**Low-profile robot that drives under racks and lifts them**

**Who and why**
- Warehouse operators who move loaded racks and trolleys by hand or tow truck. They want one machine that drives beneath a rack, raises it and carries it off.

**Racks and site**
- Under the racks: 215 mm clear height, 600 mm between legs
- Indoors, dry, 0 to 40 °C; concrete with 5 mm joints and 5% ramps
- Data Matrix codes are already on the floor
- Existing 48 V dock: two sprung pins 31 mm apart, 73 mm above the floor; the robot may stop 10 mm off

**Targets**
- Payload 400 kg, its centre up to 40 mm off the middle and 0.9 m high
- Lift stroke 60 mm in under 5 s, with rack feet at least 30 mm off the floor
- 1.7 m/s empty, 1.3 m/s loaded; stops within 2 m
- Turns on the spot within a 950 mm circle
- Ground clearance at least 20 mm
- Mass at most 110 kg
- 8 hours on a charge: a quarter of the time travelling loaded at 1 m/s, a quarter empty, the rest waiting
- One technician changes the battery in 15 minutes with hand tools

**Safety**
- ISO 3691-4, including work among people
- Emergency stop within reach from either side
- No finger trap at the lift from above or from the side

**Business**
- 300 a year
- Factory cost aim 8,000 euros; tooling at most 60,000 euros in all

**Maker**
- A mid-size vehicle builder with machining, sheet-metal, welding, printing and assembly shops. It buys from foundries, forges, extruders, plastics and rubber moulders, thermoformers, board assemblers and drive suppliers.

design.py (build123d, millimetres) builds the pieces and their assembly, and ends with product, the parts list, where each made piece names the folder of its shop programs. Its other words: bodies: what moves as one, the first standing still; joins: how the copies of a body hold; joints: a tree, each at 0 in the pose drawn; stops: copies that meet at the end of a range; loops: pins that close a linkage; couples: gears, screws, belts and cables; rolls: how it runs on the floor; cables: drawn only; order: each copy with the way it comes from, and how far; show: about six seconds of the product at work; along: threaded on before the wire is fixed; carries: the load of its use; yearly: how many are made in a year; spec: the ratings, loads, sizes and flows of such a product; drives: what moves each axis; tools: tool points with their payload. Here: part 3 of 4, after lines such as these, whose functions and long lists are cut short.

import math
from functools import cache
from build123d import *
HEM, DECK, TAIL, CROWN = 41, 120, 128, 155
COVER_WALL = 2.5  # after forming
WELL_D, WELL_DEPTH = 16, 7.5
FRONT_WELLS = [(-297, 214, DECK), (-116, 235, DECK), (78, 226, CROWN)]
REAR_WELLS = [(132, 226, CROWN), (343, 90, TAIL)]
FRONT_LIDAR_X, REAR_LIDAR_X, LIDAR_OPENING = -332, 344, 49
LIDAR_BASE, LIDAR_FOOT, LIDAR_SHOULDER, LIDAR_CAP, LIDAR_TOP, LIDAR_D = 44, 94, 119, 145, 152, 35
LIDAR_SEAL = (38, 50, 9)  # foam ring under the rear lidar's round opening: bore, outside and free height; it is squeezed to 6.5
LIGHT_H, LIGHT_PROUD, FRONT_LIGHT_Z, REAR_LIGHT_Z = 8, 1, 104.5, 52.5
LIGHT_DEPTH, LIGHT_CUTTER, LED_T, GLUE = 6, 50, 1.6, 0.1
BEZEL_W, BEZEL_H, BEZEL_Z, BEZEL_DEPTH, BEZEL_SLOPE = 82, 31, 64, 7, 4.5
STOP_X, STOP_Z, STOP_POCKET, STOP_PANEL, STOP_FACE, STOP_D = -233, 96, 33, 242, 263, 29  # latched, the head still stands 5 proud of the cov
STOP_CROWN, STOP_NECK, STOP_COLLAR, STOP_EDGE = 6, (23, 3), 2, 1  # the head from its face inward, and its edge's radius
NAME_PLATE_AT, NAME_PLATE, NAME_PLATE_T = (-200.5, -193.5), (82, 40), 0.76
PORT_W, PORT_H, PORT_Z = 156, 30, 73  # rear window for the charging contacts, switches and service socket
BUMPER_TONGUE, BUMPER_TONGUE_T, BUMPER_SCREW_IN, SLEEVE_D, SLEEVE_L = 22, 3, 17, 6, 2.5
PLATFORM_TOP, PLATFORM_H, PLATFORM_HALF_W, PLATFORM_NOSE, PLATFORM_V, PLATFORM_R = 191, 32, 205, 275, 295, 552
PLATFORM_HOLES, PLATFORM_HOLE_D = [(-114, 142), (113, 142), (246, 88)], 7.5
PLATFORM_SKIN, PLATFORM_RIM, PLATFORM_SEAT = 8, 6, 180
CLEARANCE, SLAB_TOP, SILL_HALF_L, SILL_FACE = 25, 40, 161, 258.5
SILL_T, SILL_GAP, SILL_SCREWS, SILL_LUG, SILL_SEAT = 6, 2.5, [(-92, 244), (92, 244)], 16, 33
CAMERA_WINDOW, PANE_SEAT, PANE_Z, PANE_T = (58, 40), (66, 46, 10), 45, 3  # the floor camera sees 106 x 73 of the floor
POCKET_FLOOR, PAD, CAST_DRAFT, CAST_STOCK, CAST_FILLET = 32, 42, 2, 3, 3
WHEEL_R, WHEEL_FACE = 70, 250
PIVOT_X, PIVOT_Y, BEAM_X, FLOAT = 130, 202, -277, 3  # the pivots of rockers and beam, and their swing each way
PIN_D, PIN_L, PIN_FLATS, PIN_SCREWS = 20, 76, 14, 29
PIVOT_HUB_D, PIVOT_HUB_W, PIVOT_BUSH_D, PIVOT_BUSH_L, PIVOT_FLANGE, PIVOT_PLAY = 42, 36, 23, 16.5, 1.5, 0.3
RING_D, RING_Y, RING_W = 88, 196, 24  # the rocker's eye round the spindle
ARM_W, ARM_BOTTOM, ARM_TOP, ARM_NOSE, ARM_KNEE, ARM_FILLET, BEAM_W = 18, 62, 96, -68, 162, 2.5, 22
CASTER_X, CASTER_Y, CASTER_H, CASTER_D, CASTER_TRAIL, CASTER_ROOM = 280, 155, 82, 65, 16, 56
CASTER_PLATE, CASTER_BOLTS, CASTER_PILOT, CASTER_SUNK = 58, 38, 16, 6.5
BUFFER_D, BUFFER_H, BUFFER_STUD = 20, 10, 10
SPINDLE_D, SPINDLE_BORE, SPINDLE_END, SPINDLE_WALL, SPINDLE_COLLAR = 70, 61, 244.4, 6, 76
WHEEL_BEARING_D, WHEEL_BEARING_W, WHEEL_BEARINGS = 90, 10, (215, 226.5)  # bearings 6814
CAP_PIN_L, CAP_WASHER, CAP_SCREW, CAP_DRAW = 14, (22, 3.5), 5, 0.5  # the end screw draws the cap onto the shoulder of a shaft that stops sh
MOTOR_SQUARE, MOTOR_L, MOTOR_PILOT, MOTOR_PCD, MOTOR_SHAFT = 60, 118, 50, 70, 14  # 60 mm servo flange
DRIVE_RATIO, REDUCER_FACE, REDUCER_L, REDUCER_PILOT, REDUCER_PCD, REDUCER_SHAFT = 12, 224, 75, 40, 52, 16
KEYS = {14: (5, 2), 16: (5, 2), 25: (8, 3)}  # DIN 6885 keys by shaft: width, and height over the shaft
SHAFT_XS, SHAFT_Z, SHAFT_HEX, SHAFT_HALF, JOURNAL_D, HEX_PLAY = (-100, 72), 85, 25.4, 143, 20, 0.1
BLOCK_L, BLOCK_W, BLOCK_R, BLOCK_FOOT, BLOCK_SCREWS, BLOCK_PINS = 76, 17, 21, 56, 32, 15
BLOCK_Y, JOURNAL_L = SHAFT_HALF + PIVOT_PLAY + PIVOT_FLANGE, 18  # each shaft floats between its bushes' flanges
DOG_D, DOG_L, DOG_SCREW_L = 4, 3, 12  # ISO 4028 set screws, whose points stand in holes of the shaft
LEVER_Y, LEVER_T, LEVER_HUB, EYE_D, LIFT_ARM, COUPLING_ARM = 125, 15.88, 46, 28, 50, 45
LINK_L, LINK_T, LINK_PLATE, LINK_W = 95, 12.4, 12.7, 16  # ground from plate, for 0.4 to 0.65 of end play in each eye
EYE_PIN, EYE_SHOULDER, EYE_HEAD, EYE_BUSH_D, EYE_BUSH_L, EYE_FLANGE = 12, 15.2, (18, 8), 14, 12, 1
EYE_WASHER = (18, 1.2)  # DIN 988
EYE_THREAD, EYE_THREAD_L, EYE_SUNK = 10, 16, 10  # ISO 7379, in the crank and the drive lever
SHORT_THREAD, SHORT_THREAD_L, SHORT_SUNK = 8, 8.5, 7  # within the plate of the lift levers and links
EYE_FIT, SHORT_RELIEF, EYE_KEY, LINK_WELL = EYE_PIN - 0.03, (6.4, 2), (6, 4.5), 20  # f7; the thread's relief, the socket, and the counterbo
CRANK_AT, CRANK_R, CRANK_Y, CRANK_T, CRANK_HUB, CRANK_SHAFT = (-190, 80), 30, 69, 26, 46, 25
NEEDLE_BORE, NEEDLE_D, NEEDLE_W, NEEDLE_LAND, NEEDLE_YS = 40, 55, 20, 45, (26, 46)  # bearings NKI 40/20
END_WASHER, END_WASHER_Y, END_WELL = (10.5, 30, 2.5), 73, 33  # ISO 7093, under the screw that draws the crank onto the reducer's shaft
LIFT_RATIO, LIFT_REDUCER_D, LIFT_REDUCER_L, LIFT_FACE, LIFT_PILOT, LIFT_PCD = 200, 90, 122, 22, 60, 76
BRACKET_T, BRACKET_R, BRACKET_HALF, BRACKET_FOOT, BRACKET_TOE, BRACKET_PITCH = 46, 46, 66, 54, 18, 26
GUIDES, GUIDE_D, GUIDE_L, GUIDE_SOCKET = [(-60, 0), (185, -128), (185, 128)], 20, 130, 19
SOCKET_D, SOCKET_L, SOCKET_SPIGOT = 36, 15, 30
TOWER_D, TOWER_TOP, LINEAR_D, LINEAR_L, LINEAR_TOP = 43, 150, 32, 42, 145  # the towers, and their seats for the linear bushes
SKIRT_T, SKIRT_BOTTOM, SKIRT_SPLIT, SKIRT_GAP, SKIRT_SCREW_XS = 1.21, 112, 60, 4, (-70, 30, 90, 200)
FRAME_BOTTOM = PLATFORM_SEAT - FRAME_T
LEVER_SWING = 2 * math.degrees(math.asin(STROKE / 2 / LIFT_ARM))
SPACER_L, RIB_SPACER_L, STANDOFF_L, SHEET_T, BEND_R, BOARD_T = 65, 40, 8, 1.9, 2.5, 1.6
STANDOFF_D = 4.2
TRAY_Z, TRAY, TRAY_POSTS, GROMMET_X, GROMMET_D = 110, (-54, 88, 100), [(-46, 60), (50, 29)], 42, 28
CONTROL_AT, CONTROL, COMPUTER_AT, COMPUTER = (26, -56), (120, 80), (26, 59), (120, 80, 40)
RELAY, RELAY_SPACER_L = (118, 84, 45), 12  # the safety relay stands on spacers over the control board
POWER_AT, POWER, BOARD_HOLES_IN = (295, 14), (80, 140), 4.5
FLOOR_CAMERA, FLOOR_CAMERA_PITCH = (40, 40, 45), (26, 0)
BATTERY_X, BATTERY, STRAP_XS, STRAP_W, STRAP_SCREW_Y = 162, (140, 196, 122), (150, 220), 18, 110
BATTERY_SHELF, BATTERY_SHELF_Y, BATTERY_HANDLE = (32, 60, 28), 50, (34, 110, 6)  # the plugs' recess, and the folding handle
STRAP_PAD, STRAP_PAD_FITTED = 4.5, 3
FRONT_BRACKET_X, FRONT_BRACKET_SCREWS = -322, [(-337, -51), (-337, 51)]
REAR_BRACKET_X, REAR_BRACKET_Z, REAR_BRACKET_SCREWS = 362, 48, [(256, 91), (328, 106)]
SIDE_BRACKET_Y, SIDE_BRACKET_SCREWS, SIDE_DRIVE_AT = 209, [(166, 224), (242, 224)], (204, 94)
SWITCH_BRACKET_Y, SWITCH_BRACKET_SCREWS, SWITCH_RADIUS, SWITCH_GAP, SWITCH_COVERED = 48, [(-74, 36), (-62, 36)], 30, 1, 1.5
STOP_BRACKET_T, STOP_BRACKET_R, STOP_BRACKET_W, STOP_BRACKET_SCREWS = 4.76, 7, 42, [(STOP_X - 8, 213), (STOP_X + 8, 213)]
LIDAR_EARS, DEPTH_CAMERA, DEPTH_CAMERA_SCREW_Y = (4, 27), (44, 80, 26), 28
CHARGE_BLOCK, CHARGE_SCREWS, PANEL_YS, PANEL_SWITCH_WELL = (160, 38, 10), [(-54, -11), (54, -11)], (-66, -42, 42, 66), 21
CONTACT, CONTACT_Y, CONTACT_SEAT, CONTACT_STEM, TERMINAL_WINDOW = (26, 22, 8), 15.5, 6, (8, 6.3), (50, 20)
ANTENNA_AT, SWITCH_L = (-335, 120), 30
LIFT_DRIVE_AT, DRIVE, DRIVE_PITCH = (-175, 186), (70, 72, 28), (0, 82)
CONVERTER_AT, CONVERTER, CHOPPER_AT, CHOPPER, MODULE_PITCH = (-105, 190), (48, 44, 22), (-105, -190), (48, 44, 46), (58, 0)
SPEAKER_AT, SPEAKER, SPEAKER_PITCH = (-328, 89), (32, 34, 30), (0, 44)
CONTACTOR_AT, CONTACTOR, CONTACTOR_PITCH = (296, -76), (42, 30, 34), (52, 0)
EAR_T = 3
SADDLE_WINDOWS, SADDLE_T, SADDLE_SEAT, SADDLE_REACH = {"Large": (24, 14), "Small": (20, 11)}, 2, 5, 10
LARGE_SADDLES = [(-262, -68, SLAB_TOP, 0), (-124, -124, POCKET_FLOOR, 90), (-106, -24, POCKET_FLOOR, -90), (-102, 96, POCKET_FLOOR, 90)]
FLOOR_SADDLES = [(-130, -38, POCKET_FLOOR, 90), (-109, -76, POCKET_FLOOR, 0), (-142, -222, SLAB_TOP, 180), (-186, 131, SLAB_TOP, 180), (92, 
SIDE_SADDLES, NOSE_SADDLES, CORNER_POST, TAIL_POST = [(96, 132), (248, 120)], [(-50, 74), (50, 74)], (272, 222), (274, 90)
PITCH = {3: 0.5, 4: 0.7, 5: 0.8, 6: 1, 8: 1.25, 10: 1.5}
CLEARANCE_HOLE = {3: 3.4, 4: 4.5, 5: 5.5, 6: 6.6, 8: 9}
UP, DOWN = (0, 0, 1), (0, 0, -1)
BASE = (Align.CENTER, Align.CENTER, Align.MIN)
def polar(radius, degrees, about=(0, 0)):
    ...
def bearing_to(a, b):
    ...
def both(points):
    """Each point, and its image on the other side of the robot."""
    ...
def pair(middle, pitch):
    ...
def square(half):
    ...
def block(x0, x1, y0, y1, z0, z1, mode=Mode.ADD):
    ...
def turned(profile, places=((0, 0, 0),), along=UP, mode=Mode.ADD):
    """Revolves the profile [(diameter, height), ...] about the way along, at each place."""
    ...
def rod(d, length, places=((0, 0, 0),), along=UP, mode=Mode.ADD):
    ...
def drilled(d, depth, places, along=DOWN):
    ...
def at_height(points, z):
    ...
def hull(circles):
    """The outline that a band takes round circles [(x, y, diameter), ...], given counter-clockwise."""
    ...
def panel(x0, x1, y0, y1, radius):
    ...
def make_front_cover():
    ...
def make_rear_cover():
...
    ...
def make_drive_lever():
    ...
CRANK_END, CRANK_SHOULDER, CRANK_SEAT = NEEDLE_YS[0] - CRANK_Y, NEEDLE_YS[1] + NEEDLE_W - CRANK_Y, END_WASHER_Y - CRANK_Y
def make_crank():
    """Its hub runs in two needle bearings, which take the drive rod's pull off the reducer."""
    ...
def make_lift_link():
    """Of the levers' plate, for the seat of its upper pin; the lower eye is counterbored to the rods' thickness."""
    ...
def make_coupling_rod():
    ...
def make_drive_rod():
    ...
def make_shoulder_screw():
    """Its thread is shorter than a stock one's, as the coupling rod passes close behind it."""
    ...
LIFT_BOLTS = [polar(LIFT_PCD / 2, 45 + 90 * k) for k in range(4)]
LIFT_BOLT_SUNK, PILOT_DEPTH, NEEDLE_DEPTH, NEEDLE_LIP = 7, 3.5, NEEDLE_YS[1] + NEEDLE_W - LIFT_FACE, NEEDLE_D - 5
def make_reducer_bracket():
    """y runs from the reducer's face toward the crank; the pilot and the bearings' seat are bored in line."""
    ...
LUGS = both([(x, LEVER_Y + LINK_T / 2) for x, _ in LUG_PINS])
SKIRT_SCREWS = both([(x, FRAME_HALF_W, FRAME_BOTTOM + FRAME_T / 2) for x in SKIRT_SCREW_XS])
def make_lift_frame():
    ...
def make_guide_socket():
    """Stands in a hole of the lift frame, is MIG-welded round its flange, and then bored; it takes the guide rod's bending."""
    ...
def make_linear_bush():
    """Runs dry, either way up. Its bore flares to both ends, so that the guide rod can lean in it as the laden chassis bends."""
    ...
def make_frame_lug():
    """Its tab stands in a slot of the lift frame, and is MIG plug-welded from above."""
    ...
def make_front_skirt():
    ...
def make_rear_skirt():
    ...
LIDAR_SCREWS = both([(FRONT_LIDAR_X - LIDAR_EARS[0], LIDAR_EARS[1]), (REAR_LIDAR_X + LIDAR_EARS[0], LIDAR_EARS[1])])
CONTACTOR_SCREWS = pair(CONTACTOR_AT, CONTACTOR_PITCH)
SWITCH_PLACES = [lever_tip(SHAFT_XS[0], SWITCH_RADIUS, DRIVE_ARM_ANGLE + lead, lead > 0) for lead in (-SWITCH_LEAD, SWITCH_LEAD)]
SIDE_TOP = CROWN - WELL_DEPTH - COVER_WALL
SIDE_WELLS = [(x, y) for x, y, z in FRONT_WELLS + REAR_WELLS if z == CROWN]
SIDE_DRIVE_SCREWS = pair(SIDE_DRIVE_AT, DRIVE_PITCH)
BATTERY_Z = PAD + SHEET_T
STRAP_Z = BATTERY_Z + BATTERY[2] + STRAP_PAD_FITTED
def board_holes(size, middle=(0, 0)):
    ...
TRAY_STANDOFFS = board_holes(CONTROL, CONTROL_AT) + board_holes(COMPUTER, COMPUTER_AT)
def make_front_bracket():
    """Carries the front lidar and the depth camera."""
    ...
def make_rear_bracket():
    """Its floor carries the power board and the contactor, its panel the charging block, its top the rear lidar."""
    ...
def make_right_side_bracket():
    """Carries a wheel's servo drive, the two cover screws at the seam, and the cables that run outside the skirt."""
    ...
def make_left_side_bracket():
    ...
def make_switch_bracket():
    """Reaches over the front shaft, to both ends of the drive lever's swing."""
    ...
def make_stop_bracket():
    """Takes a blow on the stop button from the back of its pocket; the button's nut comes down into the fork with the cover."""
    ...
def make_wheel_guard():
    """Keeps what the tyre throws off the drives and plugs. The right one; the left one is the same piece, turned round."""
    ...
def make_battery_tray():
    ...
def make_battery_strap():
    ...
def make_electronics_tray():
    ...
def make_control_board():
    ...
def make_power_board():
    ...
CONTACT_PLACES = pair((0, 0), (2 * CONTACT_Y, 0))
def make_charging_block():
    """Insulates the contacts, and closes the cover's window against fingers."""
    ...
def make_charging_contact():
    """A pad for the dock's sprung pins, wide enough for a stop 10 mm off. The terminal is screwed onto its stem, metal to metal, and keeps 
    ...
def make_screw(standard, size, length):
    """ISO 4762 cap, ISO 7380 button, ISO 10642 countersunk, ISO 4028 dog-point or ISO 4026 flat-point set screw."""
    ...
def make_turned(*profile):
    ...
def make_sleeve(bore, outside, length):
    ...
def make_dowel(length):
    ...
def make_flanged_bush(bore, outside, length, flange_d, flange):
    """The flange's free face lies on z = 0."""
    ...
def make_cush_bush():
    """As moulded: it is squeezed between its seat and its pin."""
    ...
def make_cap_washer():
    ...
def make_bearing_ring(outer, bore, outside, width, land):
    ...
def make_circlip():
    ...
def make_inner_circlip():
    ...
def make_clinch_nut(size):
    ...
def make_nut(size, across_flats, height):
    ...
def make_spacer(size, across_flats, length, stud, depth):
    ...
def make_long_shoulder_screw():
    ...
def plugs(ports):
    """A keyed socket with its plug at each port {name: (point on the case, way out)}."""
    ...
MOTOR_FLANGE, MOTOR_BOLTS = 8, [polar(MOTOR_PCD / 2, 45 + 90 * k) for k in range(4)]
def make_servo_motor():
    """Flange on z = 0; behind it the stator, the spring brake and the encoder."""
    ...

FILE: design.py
def make_servo_rotor():
    with BuildPart() as rotor:
        turned([(0, 30), (MOTOR_SHAFT - 1, 30), (MOTOR_SHAFT, 29.5), (MOTOR_SHAFT, 3), (15, 3), (15, -14.2), (30, -14.2), (30, -65.8), (12, -65.8), (12, -80.2), (40, -80.2), (40, -84.8),
                (12, -84.8), (12, -109), (0, -109)])
        block(-MOTOR_SHAFT / 2 - KEYS[MOTOR_SHAFT][1], 0, -2.5, 2.5, 8, 28)
    return rotor.part


def make_reducer(d, length, pilot, shaft, bolts, size):
    """The housing of a planetary reducer; the motor's face lies on z = 0."""
    with BuildPart() as housing:
        with BuildSketch():
            RectangleRounded(MOTOR_SQUARE, MOTOR_SQUARE, 5)
        extrude(amount=24)
        turned([(0, 24), (d - 2, 24), (d, 25), (d, length), (pilot, length), (pilot, length + 3), (0, length + 3)])
        turned([(0, 0), (MOTOR_PILOT, 0), (MOTOR_PILOT, 3.5), (26.1, 3.5), (26.1, 34.2), (8.2, 34.2), (8.2, 46), (d - 18, 46), (d - 18, length - 14),
                (shaft + 5.1, length - 14), (shaft + 5.1, length + 3), (0, length + 3)], mode=Mode.SUBTRACT)
        drilled(5, 12, at_height(MOTOR_BOLTS, 0), UP)
        drilled(size, 12, at_height(bolts, length))
    return housing.part


def make_reducer_input():
    """Keyed sleeve and sun shaft."""
    with BuildPart() as sun:
        turned([(MOTOR_SHAFT, 3.7), (26, 3.7), (26, 34), (8, 34), (8, 45.8), (0, 45.8), (0, 31), (MOTOR_SHAFT, 31)])
        block(-MOTOR_SHAFT / 2 - KEYS[MOTOR_SHAFT][1] - 0.3, 0, -2.5, 2.5, 3, 31, Mode.SUBTRACT)
    return sun.part


def make_reducer_output(d, length, shaft, key_from, end, end_thread=0):
    """Planet carrier and shaft, with its key, and perhaps a DIN 332 centre thread."""
    width, height = KEYS[shaft]
    with BuildPart() as carrier:
        turned([(0, 46.2), (d - 19, 46.2), (d - 19, length - 14.2), (shaft + 5, length - 14.2), (shaft + 5, key_from - 1), (shaft, key_from - 1), (shaft, end - 0.5), (shaft - 1, end), (0, end)])
        block(-shaft / 2 - height, 0, -width / 2, width / 2, key_from, end - 1)
        if end_thread:
            drilled(end_thread, 2.2 * end_thread, [(0, 0, end)])
    return carrier.part


def make_caster_plate():
    with BuildPart() as plate:
        with BuildSketch(Plane.XY.offset(CASTER_H)):
            RectangleRounded(CASTER_PLATE - 4, CASTER_PLATE - 4, 6)
        extrude(amount=-8)
        turned([(0, CASTER_H - 14), (36, CASTER_H - 14), (36, CASTER_H - 11), (24, CASTER_H - 11), (24, CASTER_H - 8), (CASTER_PILOT, CASTER_H), (CASTER_PILOT, CASTER_H + 4), (0, CASTER_H + 4)])
        drilled(6, 8, at_height(CASTER_HOLES, CASTER_H))
    return plate.part


def make_caster_fork():
    with BuildPart() as fork:
        extrude(Plane.XZ * hull([(CASTER_TRAIL, CASTER_D / 2, 24), (14, CASTER_D - 1, 8), (-16, CASTER_D - 1, 8)]), 6.8, both=True)
        rod(46, CASTER_H - 8.1 - CASTER_D - 1.5, [(0, 0, CASTER_D + 1.5)])
        turned([(0, CASTER_H - 14.1), (36.1, CASTER_H - 14.1), (36.1, CASTER_H - 10.9), (24.1, CASTER_H - 10.9), (24.1, CASTER_H), (0, CASTER_H)], mode=Mode.SUBTRACT)
        drilled(10.1, 20, [(CASTER_TRAIL, -10, CASTER_D / 2)], (0, 1, 0))
    return fork.part


def make_caster_wheels():
    # The two wheels turn freely on a fixed axle, each by itself
    half = [(10, 7), (CASTER_D - 4, 7), (CASTER_D, 9), (CASTER_D, 23), (CASTER_D - 4, 25), (46, 25), (44, 23), (0, 23)]
    return make_turned(*[(d, -h) for d, h in half[::-1]], *half)


def make_unit(size, pitch, ports, fins=0):
    """A closed case on z = 0, with two screw ears and its plugs."""
    with BuildPart() as unit:
        with BuildSketch():
            RectangleRounded(*size[:2], 2)
        extrude(amount=size[2])
        with BuildSketch():
            RectangleRounded(pitch[0] + 10 if pitch[0] else 20, pitch[1] + 10 if pitch[1] else 20, 3)
        extrude(amount=EAR_T)
        if fins:
            with Locations((0, 0, size[2])):
                with GridLocations(size[0] / (fins + 1), 0, fins, 1):
                    Box(3, size[1], 1.6, mode=Mode.SUBTRACT)
        drilled(CLEARANCE_HOLE[4], EAR_T, at_height(pair((0, 0), pitch), 0), UP)
        plugs(ports)
    return unit.part


DRIVE_PORTS = {name: ((0, y, DRIVE[2] + 5), (side, 0, 0)) for name, side, y in (("supply", 1, 24), ("bus", -1, 8), ("motor", -1, -8), ("encoder", -1, -24))}
CONVERTER_PORTS = {"in": ((-12, 0, CONVERTER[2]), UP), "out": ((12, 0, CONVERTER[2]), UP)}
CHOPPER_PORTS = {"in": ((12, -10, CHOPPER[2]), UP)}
RELAY_PORTS = {name: ((-RELAY[0] / 2, y, 12), (-1, 0, 0)) for name, y in (("left stop", -24), ("edge", -10), ("lidar", 4), ("right stop", 18))} | {
    "bus": ((-45, RELAY[1] / 2, 28), (0, 1, 0)), "trunk": ((22, RELAY[1] / 2 + 5, 30), DOWN)}
SPEAKER_PORTS = {"in": ((SPEAKER[0] / 2 + 4, -6, 20), UP)}
CONTACTOR_PORTS = {name: ((x, y, CONTACTOR[2]), UP) for name, x, y in (("out", -13, -7), ("in", 1, -7), ("coil", 14, 7))}
COMPUTER_PORTS = {name: ((-COMPUTER[0] / 2 + 10, y, z), (-1, 0, 0)) for name, y, z in (("front lidar", -10, 12), ("depth camera", 4, 12), ("left antenna", -10, 28), ("right antenna", 4, 28))} | {
    name: ((x, -COMPUTER[1] / 2, 28), (0, -1, 0)) for name, x in (("supply", -30), ("floor camera", 4), ("rear lidar", 22))}
SHELF_X = BATTERY[0] / 2 - BATTERY_SHELF[0]
BATTERY_PORTS = {name: ((SHELF_X, BATTERY_SHELF_Y + y, BATTERY[2] - 12), (1, 0, 0)) for name, y in (("minus", -18), ("plus", 0), ("bus", 18))}
LIDAR_PORTS = {name: ((-LIDAR_BASE / 2, y, 14), (-1, 0, 0)) for name, y in (("line", -8), ("field", 8))}
DEPTH_CAMERA_PORTS = {"line": ((-28, -DEPTH_CAMERA[1] / 2, 2), (0, -1, 0))}
FLOOR_CAMERA_PORTS = {"line": ((FLOOR_CAMERA[0] / 2, 0, -28), (1, 0, 0))}
STOP_PORTS = {"line": ((0, 0, -30), DOWN)}


def make_speaker():
    with BuildPart() as speaker:
        add(make_unit(SPEAKER, SPEAKER_PITCH, SPEAKER_PORTS))
        turned([(0, -4), (10, -4), (28, 0), (0, 0)], [(0, 0, SPEAKER[2])], mode=Mode.SUBTRACT)
    return speaker.part


def make_safety_relay():
    """Its corners are recessed for the screws, which stand on the control board's pattern."""
    with BuildPart() as relay:
        with BuildSketch():
            RectangleRounded(*RELAY[:2], 2)
        extrude(amount=RELAY[2])
        with BuildSketch(Plane.XY.offset(EAR_T)):
            with GridLocations(*RELAY[:2], 2, 2):
                RectangleRounded(16, 22, 3)
        extrude(amount=RELAY[2], mode=Mode.SUBTRACT)
        with BuildSketch():
            RectangleRounded(*CONTROL, 2)
        extrude(amount=EAR_T)
        drilled(CLEARANCE_HOLE[3], EAR_T, at_height(board_holes(CONTROL), 0), UP)
        plugs(RELAY_PORTS)
    return relay.part


def make_computer():
    with BuildPart() as computer:
        with BuildSketch():
            RectangleRounded(*COMPUTER[:2], 3)
        extrude(amount=EAR_T)
        with BuildSketch():
            RectangleRounded(COMPUTER[0] - 20, COMPUTER[1], 3)
        extrude(amount=COMPUTER[2])
        with Locations((0, 0, COMPUTER[2])):
            with GridLocations(8, 0, 11, 1):
                Box(4.5, COMPUTER[1], 11, mode=Mode.SUBTRACT)
        drilled(CLEARANCE_HOLE[3], EAR_T, at_height(board_holes(COMPUTER), 0), UP)
        plugs(COMPUTER_PORTS)
    return computer.part


def make_battery():
    """Its plugs lie in a recess at the top, and its handle is folded down, so that it passes the lift frame's window."""
    (reach, span, bar), top = BATTERY_HANDLE, BATTERY[2]
    with BuildPart() as battery:
        Box(*BATTERY, align=BASE)
        fillet(battery.edges(), 3)
        block(SHELF_X, BATTERY[0] / 2, BATTERY_SHELF_Y - BATTERY_SHELF[1] / 2, BATTERY_SHELF_Y + BATTERY_SHELF[1] / 2, top - BATTERY_SHELF[2], top, Mode.SUBTRACT)
        plugs(BATTERY_PORTS)
        with BuildSketch(Plane.XY.offset(top)):
            add(panel(-reach, reach, -span / 2, span / 2, 2 * bar))
            add(panel(-reach - bar, reach - bar, bar - span / 2, span / 2 - bar, bar), mode=Mode.SUBTRACT)
            Rectangle(2 * reach, 2 * span, align=(Align.MAX, Align.CENTER), mode=Mode.SUBTRACT)
        extrude(amount=bar)
        for side in (-1, 1):
            block(0, 10, side * (span / 2 - 2 * bar), side * (span / 2 + bar), top, top + bar + 2)
    return battery.part


def make_lidar():
    """x points away from the robot."""
    base, cap, top = (z - LIDAR_FOOT for z in (LIDAR_SHOULDER, LIDAR_CAP, LIDAR_TOP))
    with BuildPart() as lidar:
        with BuildSketch():
            RectangleRounded(LIDAR_BASE, LIDAR_BASE, 2)
        extrude(amount=base)
        chamfer(lidar.edges().group_by(Axis.Z)[-1], 1)
        with BuildSketch():  # ears
            with Locations((LIDAR_EARS[0], 0)):
                RectangleRounded(14, 2 * LIDAR_EARS[1] + 10, 3)
        extrude(amount=EAR_T)
        turned([(0, base), (LIDAR_D + 3, base), (LIDAR_D, base + 1.5), (LIDAR_D - 2, cap - 1), (LIDAR_D - 4, cap - 1), (LIDAR_D - 4, cap),  # the window, and the seam under its cap
                (LIDAR_D - 1, cap), (LIDAR_D - 1, top - 3), (LIDAR_D - 8, top), (0, top)])
        with Locations((0, 0, top)):
            with PolarLocations(LIDAR_D / 2 - 1, 4):
                Box(6, 3, 5, mode=Mode.SUBTRACT)
        turned([(0, -1.6), (2, -1.6), (2, -0.4), (3.8, -0.4), (3.8, -1.6), (5, -1.6), (5, 0), (0, 0)], at_height(square(LIDAR_BASE / 2 - 4.5), base), mode=Mode.SUBTRACT)
        drilled(CLEARANCE_HOLE[4], EAR_T, both([(*LIDAR_EARS, 0)]), UP)
        plugs(LIDAR_PORTS)
    return lidar.part


def make_depth_camera():
    """Its back lies on x = 0."""
    with BuildPart() as camera:
        with BuildSketch(Plane.YZ):
            RectangleRounded(*DEPTH_CAMERA[1:], 5)
        extrude(amount=-DEPTH_CAMERA[0])
        drilled(10, 1.5, [(-DEPTH_CAMERA[0], y, 0) for y in (-24, 0, 24)], (1, 0, 0))
        drilled(4, 8, both([(0, DEPTH_CAMERA_SCREW_Y, 0)]), (-1, 0, 0))
        plugs(DEPTH_CAMERA_PORTS)
    return camera.part


def make_floor_camera():
    """Hangs from z = 0; its lens looks down through a ring light."""
    with BuildPart() as camera:
        with BuildSketch():
            RectangleRounded(*FLOOR_CAMERA[:2], 4)
        extrude(amount=-FLOOR_CAMERA[2])
        turned([(0, 0), (38, 0), (38, 8), (26, 8), (22, 3), (16, 3), (16, 10), (0, 10)], [(0, 0, -FLOOR_CAMERA[2])], DOWN)
        drilled(4, 8, at_height(pair((0, 0), FLOOR_CAMERA_PITCH), 0))
        plugs(FLOOR_CAMERA_PORTS)
    return camera.part


STOP_TRAVEL, STOP_OUT = 4, STOP_FACE - STOP_PANEL
STOP_STEM = STOP_OUT - STOP_CROWN - STOP_NECK[1] - STOP_COLLAR


def make_stop_barrel():
    with BuildPart() as barrel:
        turned([(0, -12), (22, -12), (22, 0), (27, 0), (27, STOP_STEM), (12.2, STOP_STEM), (12.2, 2), (16.2, 2), (16.2, -2 - STOP_TRAVEL), (0, -2 - STOP_TRAVEL)])
        block(-1.4, 1.4, 10, 12.7, -1.8, 0)  # stands in the hole's notch
    return barrel.part


def make_stop_head():
    """Latched; released, it springs out by its travel, and stays within the bumpers."""
    collar, crown = STOP_STEM + STOP_COLLAR, STOP_OUT - STOP_CROWN
    with BuildPart() as head:
        turned([(0, -2 - STOP_TRAVEL), (16, -2 - STOP_TRAVEL), (16, 2 - STOP_TRAVEL), (12, 2 - STOP_TRAVEL), (12, STOP_STEM), (STOP_D, STOP_STEM), (STOP_D, collar), (STOP_NECK[0], collar),
                (STOP_NECK[0], crown), (STOP_D, crown), (STOP_D, STOP_OUT), (0, STOP_OUT)])
        fillet(head.edges().filter_by(GeomType.CIRCLE).sort_by(Axis.Z)[-1], STOP_EDGE)
    return head.part


def make_stop_contacts():
    """The panel nut, with two opening contacts behind it."""
    with BuildPart() as contacts:
        with BuildSketch(Plane.XY.offset(-2)):
            RegularPolygon(13.5, 6, major_radius=False, rotation=30)
        extrude(amount=-12)
        block(-11, 11, -13, 13, -30, -14)
        drilled(22, 11, [(0, 0, -2)])
        plugs(STOP_PORTS)
    return contacts.part


def make_antenna():
    with BuildPart() as antenna:
        Box(14, 44, 1, align=BASE)
    return antenna.part


def make_guide_rod():
    with BuildPart() as guide:
        turned([(0, 0), (GUIDE_D - 1, 0), (GUIDE_D, -0.5), (GUIDE_D, 1 - GUIDE_L), (GUIDE_D - 2, -GUIDE_L), (0, -GUIDE_L)])
        drilled(8, 16, [(0, 0, 0)])
    return guide.part


def make_buffer():
    return make_turned((0, -BUFFER_STUD), (6, -BUFFER_STUD), (6, 0), (BUFFER_D, 0), (BUFFER_D, BUFFER_H), (0, BUFFER_H))


def make_lift_switch():
    """Its sensing face lies on z = 0."""
    return make_turned((0, 0), (8, 0), (8, -SWITCH_L), (0, -SWITCH_L))


def make_strap_pad():
    with BuildPart() as pad:
        Box(STRAP_W - 2, BATTERY[1] - 16, STRAP_PAD, align=(Align.CENTER, Align.CENTER, Align.MAX))
    return pad.part


def make_grommet():
    bore, lip = GROMMET_D - 5, GROMMET_D + 3
    return make_turned((bore, -1.5), (lip, -1.5), (lip, 0), (GROMMET_D, 0), (GROMMET_D, SHEET_T), (lip, SHEET_T), (lip, SHEET_T + 1.5), (bore, SHEET_T + 1.5))


def make_saddle(size):
    """Its screw stands at the origin; the cables run along x, over the screw's head and through the bail, and are tied to it."""
    width, height = SADDLE_WINDOWS[size]
    with BuildPart() as saddle:
        extrude(panel(-6, SADDLE_REACH + 3, -6, 6, 2), SADDLE_T)
        block(SADDLE_REACH - 3, SADDLE_REACH + 3, -6, 6, 0, SADDLE_SEAT)
        with BuildSketch(Plane.YZ.offset(SADDLE_REACH)):
            with Locations((0, SADDLE_SEAT + height / 2)):
                RectangleRounded(width + 3, height + 3, 3)
                RectangleRounded(width, height, 1.5, mode=Mode.SUBTRACT)
        extrude(amount=2.5, both=True)
        drilled(CLEARANCE_HOLE[5], SADDLE_T, [(0, 0, 0)], UP)
    return saddle.part


TERMINAL_T, TERMINAL_BARREL = 1, (8, 0, 12)


def make_ring_terminal():
    """Bent square; the end of its crimp barrel is TERMINAL_BARREL."""
    with BuildPart() as terminal:
        extrude(hull([(0, 0, 11), (TERMINAL_BARREL[0], 0, 6)]), TERMINAL_T, dir=UP)
        rod(5, TERMINAL_BARREL[2], [(TERMINAL_BARREL[0], 0, 0)])
        drilled(4.3, TERMINAL_T, [(0, 0, 0)], UP)
    return terminal.part


def make_panel_switch():
    return make_turned((0, -18), (12, -18), (12, -12), (16, -12), (16, 0), (19, 0), (18, 2), (13, 2), (13, 3), (0, 3))


def make_service_socket():
    with BuildPart() as socket:
        turned([(0, -18), (12, -18), (12, -12), (16, -12), (16, 0), (19, 0), (19, 2), (15, 2), (15, 8), (12.5, 8), (12.5, 3), (0, 3)])
        drilled(2.5, 7, at_height(pair((0, 0), (6, 0)), 3))
    return socket.part


# ======== Where everything stands. Of a pair, copy 1 is on the left and copy 2 on the right.

SIDES = (-1, 1)
LEVER_LOW = -LEVER_SWING / 2
LEVER_OUTER, LINK_OUTER, CRANK_OUTER = LEVER_Y + LEVER_T, LEVER_Y - EYE_FLANGE, CRANK_Y + CRANK_T
MOTOR_FACE, LIFT_MOTOR_FACE = REDUCER_FACE - REDUCER_L, LIFT_FACE - LIFT_REDUCER_L
WHEEL_SHAFT_END, LIFT_SHAFT_END = WHEEL_FACE - CAP_DRAW - MOTOR_FACE, END_WASHER_Y - 0.5 - LIFT_MOTOR_FACE
# Each eye of the linkage: x, z, the face that its screw stands on, and the way out from that face
EYES = ([(x, z, side * LEVER_Y, -side) for x, z in LIFT_PINS for side in SIDES] + [(x, z, side * LINK_OUTER, side) for x, z in LUG_PINS for side in SIDES]
        + [(x, z, side * LEVER_OUTER, side) for x, z in COUPLING_PINS for side in SIDES] + [(*CRANK_PIN, CRANK_OUTER, 1), (*DRIVE_PIN, CRANK_OUTER, 1)])


def facing(at, way, x=None):
    return Plane(at, x_dir=x, z_dir=way).location


def on_y(x, y, z, way, angle=0):
    """The piece's z along y, and its x at the angle above +x."""
    u, w = polar(1, angle)
    return facing((x, y, z), (0, way, 0), (u, 0, w))


def on_axle(side, y, angle=0):
    return on_y(0, side * y, WHEEL_R, side, angle)


def rod_place(eye, toward):
    x, z, face, way = eye
    return on_y(x, face + way * (EYE_FLANGE + LINK_T), z, -way, bearing_to((x, z), toward))


def pivot_place(x, y, way):
    return Location((x, y, WHEEL_R), (0, 0, way))


def standing(points, z=None):
    return [Pos(p[0], p[1], p[2] if z is None else z) for p in points]


FLIP = Rot(180, 0, 0)
MOTOR_PLACES = [on_axle(side, MOTOR_FACE) for side in SIDES] + [on_y(CRANK_AT[0], LIFT_MOTOR_FACE, CRANK_AT[1], 1)]
DRIVE_PLACES = [on_y(SIDE_DRIVE_AT[0], side * (SIDE_BRACKET_Y + SHEET_T), SIDE_DRIVE_AT[1], side) for side in SIDES] + [Location((*LIFT_DRIVE_AT, PAD), (0, 0, 180))]
LEVER_PLACES = [on_y(x, y, SHAFT_Z, -1, LEVER_LOW) for x in SHAFT_XS for y in (-LEVER_Y, LEVER_OUTER)]
DRIVE_LEVER_PLACE, CRANK_PLACE = on_y(SHAFT_XS[0], CRANK_OUTER, SHAFT_Z, -1, LEVER_LOW), on_y(CRANK_AT[0], CRANK_Y, CRANK_AT[1], 1, CRANK_LOW)
NEEDLE_PLACES = [on_y(CRANK_AT[0], y, CRANK_AT[1], 1) for y in NEEDLE_YS]
BLOCK_PLACES = [facing((x, side * BLOCK_Y, SHAFT_Z), (0, side, 0), (-side, 0, 0)) for x in SHAFT_XS for side in SIDES]
SPINDLE_PLACES = [facing((0, side * SPINDLE_START, WHEEL_R), (0, side, 0), (-side, 0, 0)) for side in SIDES]
STOP_PLACES = [facing((STOP_X, side * STOP_PANEL, STOP_Z), (0, side, 0), (-side, 0, 0)) for side in SIDES]
LIDAR_PLACES = [Location((FRONT_LIDAR_X, 0, LIDAR_FOOT), (0, 0, 180)), Pos(REAR_LIDAR_X, 0, LIDAR_FOOT)]
SWITCH_PLACES_Y = [on_y(x, CRANK_Y - SWITCH_GAP, z, 1) for x, z in SWITCH_PLACES]
PANEL_PLACES = [facing((REAR_BRACKET_X, y, PORT_Z), (1, 0, 0), (0, 1, 0)) for y in PANEL_YS]
CHARGE_PLACE = facing((REAR_BRACKET_X, 0, PORT_Z), (1, 0, 0), (0, 1, 0))
TERMINAL_PLACES = [CHARGE_PLACE * facing((x, 0, CONTACT_SEAT - CONTACT_STEM[1]), DOWN, (-x, 0, 0)) for x, _ in CONTACT_PLACES]
CONTACTOR_PLACE = Pos(*CONTACTOR_AT, REAR_BRACKET_Z + SHEET_T)
CONVERTER_PLACE, CHOPPER_PLACE, SPEAKER_PLACE = standing([CONVERTER_AT, CHOPPER_AT, SPEAKER_AT], PAD)
CONTROL_PLACE, COMPUTER_PLACE = standing([CONTROL_AT, COMPUTER_AT], TRAY_Z + STANDOFF_L)
RELAY_PLACE = CONTROL_PLACE * Pos(0, 0, BOARD_T + RELAY_SPACER_L)
POWER_PLACE, BATTERY_PLACE = Pos(*POWER_AT, REAR_BRACKET_Z + STANDOFF_L), Pos(BATTERY_X, 0, BATTERY_Z)
DEPTH_CAMERA_PLACE, FLOOR_CAMERA_PLACE = Pos(FRONT_BRACKET_X - SHEET_T, 0, BEZEL_Z), Pos(0, 0, TRAY_Z)
FRONT_LIGHT_PLACE = Pos(0, 0, FRONT_LIGHT_Z - LIGHT_H / 2 + GLUE)
REAR_LIGHT_PLACES = [Pos(0, 0, REAR_LIGHT_Z) * turn * Pos(0, 0, GLUE - LIGHT_H / 2) for turn in (FLIP, Rot())]
ENDS = [Rot(0, 0, 180), Rot()]
UNIT_SCREWS = M4_PADS[len(SWITCH_BRACKET_SCREWS):]
AHEAD, ASTERN, LEFT = (-1, 0, 0), (1, 0, 0), (0, -1, 0)
POSTS = both([(*CORNER_POST, SLAB_TOP)]) + [(*TAIL_POST, REAR_BRACKET_Z + SHEET_T)]
SHEET_SADDLES = ([facing((x, side * SIDE_BRACKET_Y, z), (0, -side, 0), AHEAD) for side in SIDES for x, z in SIDE_SADDLES]
                 + [facing((FRONT_BRACKET_X, y, z), ASTERN, (0, -y, 0)) for y, z in NOSE_SADDLES])
SADDLES = {"Large": [Location(saddle[:3], (0, 0, saddle[3])) for saddle in LARGE_SADDLES],
           "Small": [Location(saddle[:3], (0, 0, saddle[3])) for saddle in FLOOR_SADDLES] + [facing((x, y, z + SPACER_L), UP, (0, -y, 0)) for x, y, z in POSTS] + SHEET_SADDLES}

if __name__ == "__main__":
    def cap_screw(size, length):
        return make_screw("ISO4762", size, length)

    def button_screw(size, length):
        return make_screw("ISO7380", size, length)

    def dog_screw(place, side, thickness):
        return place * facing((side * (SHAFT_HEX / 2 + DOG_SCREW_L - DOG_L), 0, thickness / 2), (side, 0, 0)) * make_screw("ISO4028", 6, DOG_SCREW_L)

    def copies(piece, places):
        return [place * piece for place in places]

    pivot_bush = make_flanged_bush(PIN_D, PIVOT_BUSH_D, PIVOT_BUSH_L, 30, PIVOT_FLANGE)
    assembly = Compound(children=[
        make_chassis(),  # Chassis-1
        *copies(make_linear_bush(), standing(GUIDES, LINEAR_TOP - LINEAR_L)),  # Linear bush
        *copies(make_inner_circlip(), standing(GUIDES, LINEAR_TOP)),  # Tower circlip
        *copies(make_dowel(14), standing(BLOCK_DOWELS + BRACKET_DOWELS, PAD - 8)),  # Chassis dowel

        *copies(make_buffer(), standing(BUFFER_FEET)),  # Buffer
        *copies(make_spacer(5, 8, SPACER_L, 8, 12), standing(SPACER_FEET + POSTS)),  # Spacer
        *copies(make_spacer(5, 8, RIB_SPACER_L, 8, 12), standing(RIB_FEET)),  # Rib spacer
        *copies(make_sill(), ENDS),  # Sill
        *copies(make_wheel_guard(), ENDS),  # Wheel guard
        *copies(button_screw(5, 16), standing(both(SILL_SCREWS), SLAB_TOP + SKIRT_T)),  # Sill screw
        Pos(0, 0, PANE_Z) * make_floor_window(),  # Floor window-1
        *copies(make_bumper(), ENDS),  # Bumper
        *copies(make_edge_sensor(), ENDS),  # Edge sensor
        *copies(make_sleeve(4.3, SLEEVE_D, SLEEVE_L), standing(BUMPER_BOLTS, SLAB_TOP)),  # Strip sleeve
        *copies(make_clamp_strip(), [end * Pos(0, 0, SLAB_TOP + SLEEVE_L) for end in ENDS]),  # Clamp strip
        *copies(button_screw(4, 12), standing(BUMPER_BOLTS, SLAB_TOP + SLEEVE_L + SHEET_T)),  # Strip screw
        make_left_rocker(),  # Left rocker-1
        make_right_rocker(),  # Right rocker-1
        Pos(BEAM_X, 0, 0) * make_caster_beam(),  # Caster beam-1
        *copies(pivot_bush, [pivot_place(*p) * facing((end * (PIVOT_HUB_W / 2 + PIVOT_FLANGE), 0, 0), (-end, 0, 0)) for p in PIVOTS for end in SIDES]),  # Pivot bush
        *copies(pivot_bush, [place * Pos(0, 0, -PIVOT_FLANGE) for place in BLOCK_PLACES]),  # Pivot bush
        *copies(make_pivot_pin(), [pivot_place(*p) for p in PIVOTS]),  # Pivot pin
        *copies(cap_screw(8, 30), standing(PIVOT_SCREWS, WHEEL_R + PIN_FLATS / 2)),  # Pivot screw
        *copies(make_caster_plate(), standing(CASTERS, 0)),  # Caster plate
        *copies(make_caster_fork(), standing(CASTERS, 0)),  # Caster fork
        *copies(make_caster_wheels(), [on_y(x + CASTER_TRAIL, y, CASTER_D / 2, 1) for x, y in CASTERS]),  # Caster wheels
        *copies(cap_screw(6, 14), standing([p for caster in CASTERS for p in caster_bolts(*caster)], ARM_TOP - CASTER_SUNK)),  # Caster screw
        *copies(make_spindle(), SPINDLE_PLACES),  # Spindle
        *copies(make_screw("ISO4026", 6, 8), standing(both([(0, RING_Y)]), WHEEL_R + SPINDLE_FLAT + 8)),  # Spindle set screw
        *copies(make_servo_motor(), MOTOR_PLACES),  # Servo motor
        *copies(make_servo_rotor(), MOTOR_PLACES),  # Servo rotor
        *copies(cap_screw(5, 16), [place * Pos(x, y, -MOTOR_FLANGE) * FLIP for place in MOTOR_PLACES for x, y in MOTOR_BOLTS]),  # Motor screw
        *copies(make_reducer(MOTOR_SQUARE, REDUCER_L, REDUCER_PILOT, REDUCER_SHAFT, REDUCER_BOLTS, 5), MOTOR_PLACES[:2]),  # Wheel reducer
        *copies(make_reducer_input(), MOTOR_PLACES[:2]),  # Wheel reducer sun
        *copies(make_reducer_output(MOTOR_SQUARE, REDUCER_L, REDUCER_SHAFT, WHEEL_FACE - CAP_L - MOTOR_FACE + 1, WHEEL_SHAFT_END, CAP_SCREW), MOTOR_PLACES[:2]),  # Wheel reducer output
        *copies(cap_screw(5, 16), [on_axle(side, REDUCER_FACE + SPINDLE_WALL) * Pos(x, y) for side in SIDES for x, y in REDUCER_BOLTS]),  # Reducer screw
        *copies(make_wheel_hub(), [on_axle(side, WHEEL_START) for side in SIDES]),  # Wheel hub
        *copies(make_tyre(), [on_axle(side, WHEEL_START) for side in SIDES]),  # Tyre
        *copies(make_bearing_ring(False, SPINDLE_D, WHEEL_BEARING_D, WHEEL_BEARING_W, SPINDLE_COLLAR), [on_axle(side, y) for side in SIDES for y in WHEEL_BEARINGS]),  # Wheel bearing inner
        *copies(make_bearing_ring(True, SPINDLE_D, WHEEL_BEARING_D, WHEEL_BEARING_W, SPINDLE_COLLAR), [on_axle(side, y) for side in SIDES for y in WHEEL_BEARINGS]),  # Wheel bearing outer
        *copies(make_circlip(), [place * Pos(0, 0, CLIP_Z + CLIP_GROOVE[1] - CLIP_T) for place in SPINDLE_PLACES]),  # Circlip
        *copies(make_cush_bush(), [on_axle(side, WHEEL_START + HUB_FLOOR) * Pos(x, y) for side in SIDES for x, y in CAP_PINS]),  # Cush bush
        *copies(make_hub_cap(), [on_axle(side, WHEEL_FACE - CAP_L) for side in SIDES]),  # Hub cap
        *copies(make_dowel(CAP_PIN_L), [on_axle(side, WHEEL_FACE - CAP_PIN_L) * Pos(x, y) for side in SIDES for x, y in CAP_PINS]),  # Cap pin
        *copies(make_cap_washer(), [on_axle(side, WHEEL_FACE) for side in SIDES]),  # Cap washer
        *copies(make_screw("ISO10642", CAP_SCREW, 14), [on_axle(side, WHEEL_FACE + CAP_WASHER[1]) for side in SIDES]),  # Hub screw
        Pos(CRANK_AT[0], LIFT_FACE, CRANK_AT[1]) * make_reducer_bracket(),  # Reducer bracket-1
        *copies(cap_screw(8, 25), standing(BRACKET_BOLTS, BRACKET_FOOT)),  # Toe screw
        MOTOR_PLACES[2] * make_reducer(LIFT_REDUCER_D, LIFT_REDUCER_L, LIFT_PILOT, CRANK_SHAFT, LIFT_BOLTS, 6),  # Lift reducer-1
        MOTOR_PLACES[2] * make_reducer_input(),  # Lift reducer sun-1
        CRANK_PLACE * Pos(0, 0, LIFT_MOTOR_FACE - CRANK_Y) * make_reducer_output(LIFT_REDUCER_D, LIFT_REDUCER_L, CRANK_SHAFT, NEEDLE_YS[0] - LIFT_MOTOR_FACE + 1, LIFT_SHAFT_END, 10),  # Lift reducer output-1
        *copies(cap_screw(6, 50), [on_y(CRANK_AT[0] + x, LIFT_FACE + BRACKET_T - LIFT_BOLT_SUNK, CRANK_AT[1] + z, 1) for x, z in LIFT_BOLTS]),  # Lift reducer screw
        CRANK_PLACE * make_crank(),  # Crank-1
        *copies(make_bearing_ring(False, NEEDLE_BORE, NEEDLE_D, NEEDLE_W, NEEDLE_LAND), NEEDLE_PLACES),  # Crank bearing inner
        *copies(make_bearing_ring(True, NEEDLE_BORE, NEEDLE_D, NEEDLE_W, NEEDLE_LAND), NEEDLE_PLACES),  # Crank bearing outer
        CRANK_PLACE * Pos(0, 0, CRANK_SEAT) * make_sleeve(*END_WASHER),  # Crank washer-1
        CRANK_PLACE * Pos(0, 0, CRANK_SEAT + END_WASHER[2]) * cap_screw(10, 20),  # Crank screw-1
        *copies(make_cross_shaft(), [on_y(x, 0, SHAFT_Z, -1, LEVER_LOW) for x in SHAFT_XS]),  # Cross shaft
        *copies(make_left_lift_lever(), LEVER_PLACES[::2]),  # Left lift lever
        *copies(make_right_lift_lever(), LEVER_PLACES[1::2]),  # Right lift lever
        DRIVE_LEVER_PLACE * make_drive_lever(),  # Drive lever-1
        *[dog_screw(place, -1, LEVER_T) for place in LEVER_PLACES],  # Lever set screw
        dog_screw(DRIVE_LEVER_PLACE, 1, CRANK_T),  # Lever set screw-5
        *copies(make_bearing_block(), BLOCK_PLACES),  # Bearing block
        *copies(cap_screw(6, 25), standing(BLOCK_BOLTS, BLOCK_FOOT)),  # Block screw
        *copies(make_lift_link(), [rod_place(eye, top[:2]) for eye, top in zip(EYES[:4], EYES[4:8])]),  # Lift link
        *copies(make_coupling_rod(), [rod_place(eye, COUPLING_PINS[1]) for eye in EYES[8:10]]),  # Coupling rod
        rod_place(EYES[12], DRIVE_PIN) * make_drive_rod(),  # Drive rod-1
        *copies(make_flanged_bush(EYE_PIN, EYE_BUSH_D, EYE_BUSH_L, 20, EYE_FLANGE), [on_y(x, y, z, way) for x, z, y, way in EYES]),  # Eye bush
        *copies(make_sleeve(EYE_PIN + 0.05, *EYE_WASHER), [on_y(x, y + way * (EYE_FLANGE + LINK_T), z, way) for x, z, y, way in EYES]),  # Eye washer
        *copies(make_shoulder_screw(), [on_y(x, y - way * SHORT_SUNK, z, way) for x, z, y, way in EYES[:12]]),  # Shoulder screw
        *copies(make_long_shoulder_screw(), [on_y(x, y - EYE_SUNK, z, way) for x, z, y, way in EYES[12:]]),  # Long shoulder screw
        Pos(0, 0, FRAME_BOTTOM) * make_lift_frame(),  # Lift frame-1
        *copies(make_frame_lug(), [on_y(x, y + LINK_T / 2, FRAME_BOTTOM - LUG_DROP, -1) for x, y in LUGS]),  # Frame lug
        *copies(make_guide_socket(), standing(GUIDES, FRAME_BOTTOM)),  # Guide socket
        *copies(make_guide_rod(), standing(GUIDES, FRAME_BOTTOM - SOCKET_L + GUIDE_SOCKET)),  # Guide rod
        *copies(make_screw("ISO10642", 8, 20), standing(GUIDES, PLATFORM_SEAT)),  # Guide screw
        *copies(make_dowel(12), standing(PLATFORM_DOWELS, PLATFORM_SEAT - 7)),  # Platform dowel
        make_front_skirt(),  # Front skirt-1
        make_rear_skirt(),  # Rear skirt-1
        *copies(button_screw(4, 8), [facing((x, y + math.copysign(SKIRT_T, y), z), (0, y, 0)) for x, y, z in SKIRT_SCREWS]),  # Skirt screw
        make_platform(),  # Platform-1
        *copies(cap_screw(4, 12), standing(both(PLATFORM_HOLES), PLATFORM_TOP - 7.5)),  # Platform screw
        make_switch_bracket(),  # Switch bracket-1
        *copies(make_lift_switch(), SWITCH_PLACES_Y),  # Lift switch
        *copies(make_nut(8, 13, 4), [on_y(x, y, z, way) for x, z in SWITCH_PLACES for y, way in ((SWITCH_BRACKET_Y, -1), (SWITCH_BRACKET_Y + SHEET_T, 1))]),  # Lift switch nut
        *copies(cap_screw(4, 10), standing(SWITCH_BRACKET_SCREWS, PAD + SHEET_T)),  # Switch bracket screw
        make_battery_tray(),  # Battery tray-1
        BATTERY_PLACE * make_battery(),  # Battery-1
        *copies(make_battery_strap(), [Pos(x, 0, 0) for x in STRAP_XS]),  # Battery strap
        *copies(make_strap_pad(), [Pos(x, 0, STRAP_Z) for x in STRAP_XS]),  # Strap pad
        *copies(cap_screw(5, 12), standing(STRAP_SCREWS, BATTERY_Z + SHEET_T)),  # Strap screw
        Pos(0, 0, TRAY_Z) * make_electronics_tray(),  # Electronics tray-1
        Pos(GROMMET_X, 0, TRAY_Z) * make_grommet(),  # Grommet-1
        *copies(button_screw(5, 10), standing(both(TRAY_POSTS), TRAY_Z + SHEET_T)),  # Tray screw
        FLOOR_CAMERA_PLACE * make_floor_camera(),  # Floor camera-1
        *copies(make_sleeve(3, STANDOFF_D, STANDOFF_L), standing(TRAY_STANDOFFS, TRAY_Z) + standing(board_holes(POWER, POWER_AT), REAR_BRACKET_Z)),  # Standoff
        CONTROL_PLACE * make_control_board(),  # Control board-1
        *copies(make_spacer(3, 5.5, RELAY_SPACER_L, 6, 7), [CONTROL_PLACE * Pos(x, y, BOARD_T) for x, y in board_holes(CONTROL)]),  # Relay spacer
        RELAY_PLACE * make_safety_relay(),  # Safety relay-1
        COMPUTER_PLACE * make_computer(),  # Computer-1
        POWER_PLACE * make_power_board(),  # Power board-1
        *copies(cap_screw(3, 8), [place * Pos(x, y, t) for place, size, t in ((RELAY_PLACE, CONTROL, EAR_T), (COMPUTER_PLACE, COMPUTER, EAR_T), (POWER_PLACE, POWER, BOARD_T)) for x, y in board_holes(size)]),  # Board screw
        make_front_bracket(),  # Front bracket-1
        make_rear_bracket(),  # Rear bracket-1
        make_left_side_bracket(),  # Left side bracket-1
        make_right_side_bracket(),  # Right side bracket-1
        *copies(cap_screw(5, 10), standing(FRONT_BRACKET_SCREWS + both(SIDE_BRACKET_SCREWS), PAD + SHEET_T) + standing(REAR_FEET, REAR_BRACKET_Z + SHEET_T)),  # Bracket screw
        *copies(make_stop_bracket(), [Pos(STOP_X, 0, 0) * end for end in ENDS]),  # Stop bracket
        *copies(cap_screw(5, 16), standing(both(STOP_BRACKET_SCREWS), PAD + STOP_BRACKET_T)),  # Stop bracket screw
        *copies(make_clinch_nut(4), [place * FLIP for place in standing(LIDAR_SCREWS, LIDAR_FOOT - SHEET_T) + standing(CONTACTOR_SCREWS, REAR_BRACKET_Z)]),  # Clinch nut M4
        *copies(make_clinch_nut(4), [on_y(x, side * SIDE_BRACKET_Y, z, -side) for side in SIDES for x, z in SIDE_DRIVE_SCREWS]),  # Clinch nut M4
        *copies(make_clinch_nut(5), [Pos(x, side * y, SIDE_TOP - SHEET_T) * FLIP for side in SIDES for x, y in SIDE_WELLS]),  # Clinch nut M5
        *copies(make_clinch_nut(5), [place * Pos(0, 0, -SHEET_T) * FLIP for place in SHEET_SADDLES + standing(POSTS[2:])]),  # Clinch nut M5
        *copies(make_saddle("Large"), SADDLES["Large"]),  # Large saddle
        *copies(make_saddle("Small"), SADDLES["Small"]),  # Small saddle
        *copies(button_screw(5, 8), [place * Pos(0, 0, SADDLE_T) for place in SADDLES["Large"] + SADDLES["Small"]]),  # Saddle screw
        *copies(make_lidar(), LIDAR_PLACES),  # Lidar
        Pos(REAR_LIDAR_X, 0, (LIDAR_SHOULDER + TAIL - COVER_WALL - LIDAR_SEAL[2]) / 2) * make_sleeve(*LIDAR_SEAL),  # Lidar seal-1
        DEPTH_CAMERA_PLACE * make_depth_camera(),  # Depth camera-1
        CONTACTOR_PLACE * make_unit(CONTACTOR, CONTACTOR_PITCH, CONTACTOR_PORTS),  # Contactor-1
        *copies(make_unit(DRIVE, DRIVE_PITCH, DRIVE_PORTS, 9), DRIVE_PLACES),  # Servo drive
        CONVERTER_PLACE * make_unit(CONVERTER, MODULE_PITCH, CONVERTER_PORTS, 7),  # Converter-1
        CHOPPER_PLACE * make_unit(CHOPPER, MODULE_PITCH, CHOPPER_PORTS, 7),  # Brake chopper-1
        SPEAKER_PLACE * make_speaker(),  # Speaker-1
        *copies(cap_screw(4, 10), standing(UNIT_SCREWS, PAD + EAR_T)),  # Unit screw
        *copies(cap_screw(4, 8), standing(LIDAR_SCREWS, LIDAR_FOOT + EAR_T) + standing(CONTACTOR_SCREWS, REAR_BRACKET_Z + SHEET_T + EAR_T)),  # Ear screw
        *copies(cap_screw(4, 8), [place * Pos(x, y, EAR_T) for place in DRIVE_PLACES[:2] for x, y in pair((0, 0), DRIVE_PITCH)]),  # Ear screw
        *copies(cap_screw(4, 8), [facing(at, (1, 0, 0)) for at in both([(FRONT_BRACKET_X, DEPTH_CAMERA_SCREW_Y, BEZEL_Z)])] + standing(pair((0, 0), FLOOR_CAMERA_PITCH), TRAY_Z + SHEET_T)),  # Camera screw
        CHARGE_PLACE * make_charging_block(),  # Charging block-1
        *copies(make_charging_contact(), [CHARGE_PLACE * Pos(side * CONTACT_Y, 0, CONTACT_SEAT) for side in SIDES]),  # Charging contact
        *copies(make_ring_terminal(), TERMINAL_PLACES),  # Ring terminal
        *copies(cap_screw(4, 8), [place * Pos(0, 0, TERMINAL_T) for place in TERMINAL_PLACES]),  # Terminal screw
        *copies(cap_screw(4, 10), [CHARGE_PLACE * Pos(x, y, -SHEET_T) * FLIP for x, y in CHARGE_SCREWS]),  # Charging block screw
        PANEL_PLACES[0] * make_panel_switch(),  # Power switch-1

        PANEL_PLACES[1] * make_panel_switch(),  # Release switch-1
        PANEL_PLACES[2] * make_panel_switch(),  # Start button-1
        PANEL_PLACES[3] * make_service_socket(),  # Service socket-1
        *copies(make_nut(16, 19, 3), [place * Pos(0, 0, -SHEET_T) * FLIP for place in PANEL_PLACES]),  # Panel switch nut
        make_front_cover(),  # Front cover-1
        make_rear_cover(),  # Rear cover-1
        *copies(button_screw(5, 10), [Pos(x, y, z - WELL_DEPTH) for x, y, z in both(FRONT_WELLS + REAR_WELLS)]),  # Cover screw
        FRONT_LIGHT_PLACE * make_front_diffuser(),  # Front diffuser-1
        FRONT_LIGHT_PLACE * make_led_strip(True),  # Front LED strip-1
        *copies(make_rear_diffuser(), REAR_LIGHT_PLACES),  # Rear diffuser
        *copies(make_led_strip(False), REAR_LIGHT_PLACES),  # Rear LED strip
        make_camera_bezel(),  # Camera bezel-1
        facing((BEZEL_BACK, 0, BEZEL_Z), (1, 0, 0), (0, 1, 0)) * make_camera_window(),  # Camera window-1
        Pos(*NAME_PLATE_AT, DECK - NAME_PLATE_T) * make_name_plate(),  # Name plate-1
        *copies(make_antenna(), standing(both([ANTENNA_AT]), DECK - COVER_WALL - 1)),  # Antenna
        *copies(make_stop_pocket(), STOP_PLACES),  # Stop pocket
        *copies(make_stop_barrel(), STOP_PLACES),  # Stop barrel
        *copies(make_stop_head(), STOP_PLACES),  # Stop head
        *copies(make_stop_contacts(), STOP_PLACES),  # Stop contacts
    ])


# ======== The product


def c(piece, *numbers):
    """The names of these copies of a piece; of the first, if no number is given."""
    return [f"{piece}-{n}" for n in numbers or (1,)]


def run(piece, first, count):
    return c(piece, *range(first, first + count))


def made(name, material, finish, **words):
    return {name: {"folder": name.lower().replace(" ", "_"), "material": material, "finish": finish, **words}}


def bought(name, what, finish=None, grams=None, **words):
    return {name: {"bought": what, **({"finish": finish} if finish else {}), **({"grams": grams} if grams else {}), **words}}


def thread(male, d, start, end, pitch=None):
    return {"male": male, "d": d, "pitch": pitch or PITCH[d], "from": list(start), "to": list(end)}


def threaded_holes(d, points, z0, z1):
    return [thread(False, d, (x, y, z0), (x, y, z1)) for x, y in points]


def put(copies, way=None, travel=60, **words):
    return {"put": copies, **({"from": list(way), "travel": travel} if way else {}), **words}


def along_y(side):
    return (0, side, 0)


CHASSIS_PAINT, WHEEL_GREY, SILVER, BLACK, ZINC = "#58585a paint", "#606062 paint", "#b9babc paint", "black plastic", "zinc steel"
MOTOR = "servo motor 48 V 400 W 1.27 N m at 3000 rpm, 3500 rpm at most, 60 flange, with 24 V spring brake of 2 N m and absolute safety encoder"
WHEEL_REDUCER = "planetary reducer 12:1, 60 frame, 40 N m, with lip seal and a keyed 16 mm shaft, end tapped M5"
LIFT_REDUCER = "planetary reducer 200:1, 90 frame, 160 N m"
CASTER = "twin-wheel swivel castor 65 mm, polyurethane, 200 kg"
STOP_BUTTON = "emergency stop button 22 mm, 29 mm head, twist release, two opening contacts 24 V 3 A"
EYE_THREADS, PANEL_THREADS = [thread(True, EYE_THREAD, (0, 0, 0), (0, 0, -EYE_THREAD_L))], [thread(True, 16, (0, 0, 0), (0, 0, -12), 1)]
WHEEL_BEARING = "deep-groove ball bearing 6814-2RS 70 x 90 x 10"
CRANK_BEARING = "needle roller bearing NKI 40/20 C3 40 x 55 x 20"

PIECES = {
    **made("Chassis", "ductile iron", CHASSIS_PAINT), **made("Left rocker", "ductile iron", CHASSIS_PAINT), **made("Right rocker", "ductile iron", CHASSIS_PAINT),
    **made("Caster beam", "ductile iron", CHASSIS_PAINT), **made("Sill", "aluminium 6061-T6", CHASSIS_PAINT), **made("Pivot pin", "alloy steel 42CrMo4", "blackened steel"),
    **made("Spindle", "steel C45", "blackened steel"), **made("Wheel hub", "steel C45", WHEEL_GREY), **made("Hub cap", "steel C45", WHEEL_GREY),
    **made("Tyre", "TPU", "#606062 plastic"),
    **made("Reducer bracket", "aluminium 6061-T6", "aluminium"), **made("Bearing block", "aluminium 6061-T6", "aluminium"),
    **made("Crank", "steel C45", "blackened steel"), **made("Drive lever", "steel C45", "blackened steel"), **made("Cross shaft", "alloy steel 42CrMo4", "blackened steel"),
    **made("Left lift lever", "structural steel S355", ZINC), **made("Right lift lever", "structural steel S355", ZINC), **made("Lift link", "structural steel S355", ZINC),
    **made("Shoulder screw", "alloy steel 42CrMo4", "blackened steel", threads=[thread(True, SHORT_THREAD, (0, 0, -SHORT_RELIEF[1]), (0, 0, -SHORT_THREAD_L))]),
    **made("Coupling rod", "structural steel S355", ZINC), **made("Drive rod", "structural steel S355", ZINC),
    **made("Lift frame", "structural steel S355", CHASSIS_PAINT), **made("Frame lug", "structural steel S355", CHASSIS_PAINT), **made("Guide socket", "structural steel S355", CHASSIS_PAINT),
    **made("Linear bush", "acetal (POM)", "white plastic"),
    **made("Front skirt", "steel DC01", "#222224 paint"), **made("Rear skirt", "steel DC01", "#222224 paint"), **made("Platform", "aluminium A356", "#323234 paint"),
    **{k: v for name in ("Clamp strip", "Switch bracket", "Battery tray", "Battery strap", "Left side bracket", "Right side bracket", "Wheel guard")
       for k, v in made(name, "steel DC01", ZINC).items()},
    **made("Front bracket", "structural steel S355", ZINC), **made("Rear bracket", "structural steel S355", ZINC), **made("Stop bracket", "structural steel S355", ZINC),
    **made("Electronics tray", "aluminium 5052-H32", "aluminium"), **made("Name plate", "aluminium 5052-H32", SILVER),
    **made("Control board", "FR4", "green"), **made("Power board", "FR4", "green"),
    **made("Charging block", "acetal (POM)", BLACK), **made("Charging contact", "copper", "silver"),
    **made("Front cover", "ABS", SILVER), **made("Rear cover", "ABS", SILVER), **made("Bumper", "rubber EPDM", "#2c2c2e rubber"),
    **made("Front diffuser", "acrylic", "#10f020 plastic"), **made("Rear diffuser", "acrylic", "#10f020 plastic"),
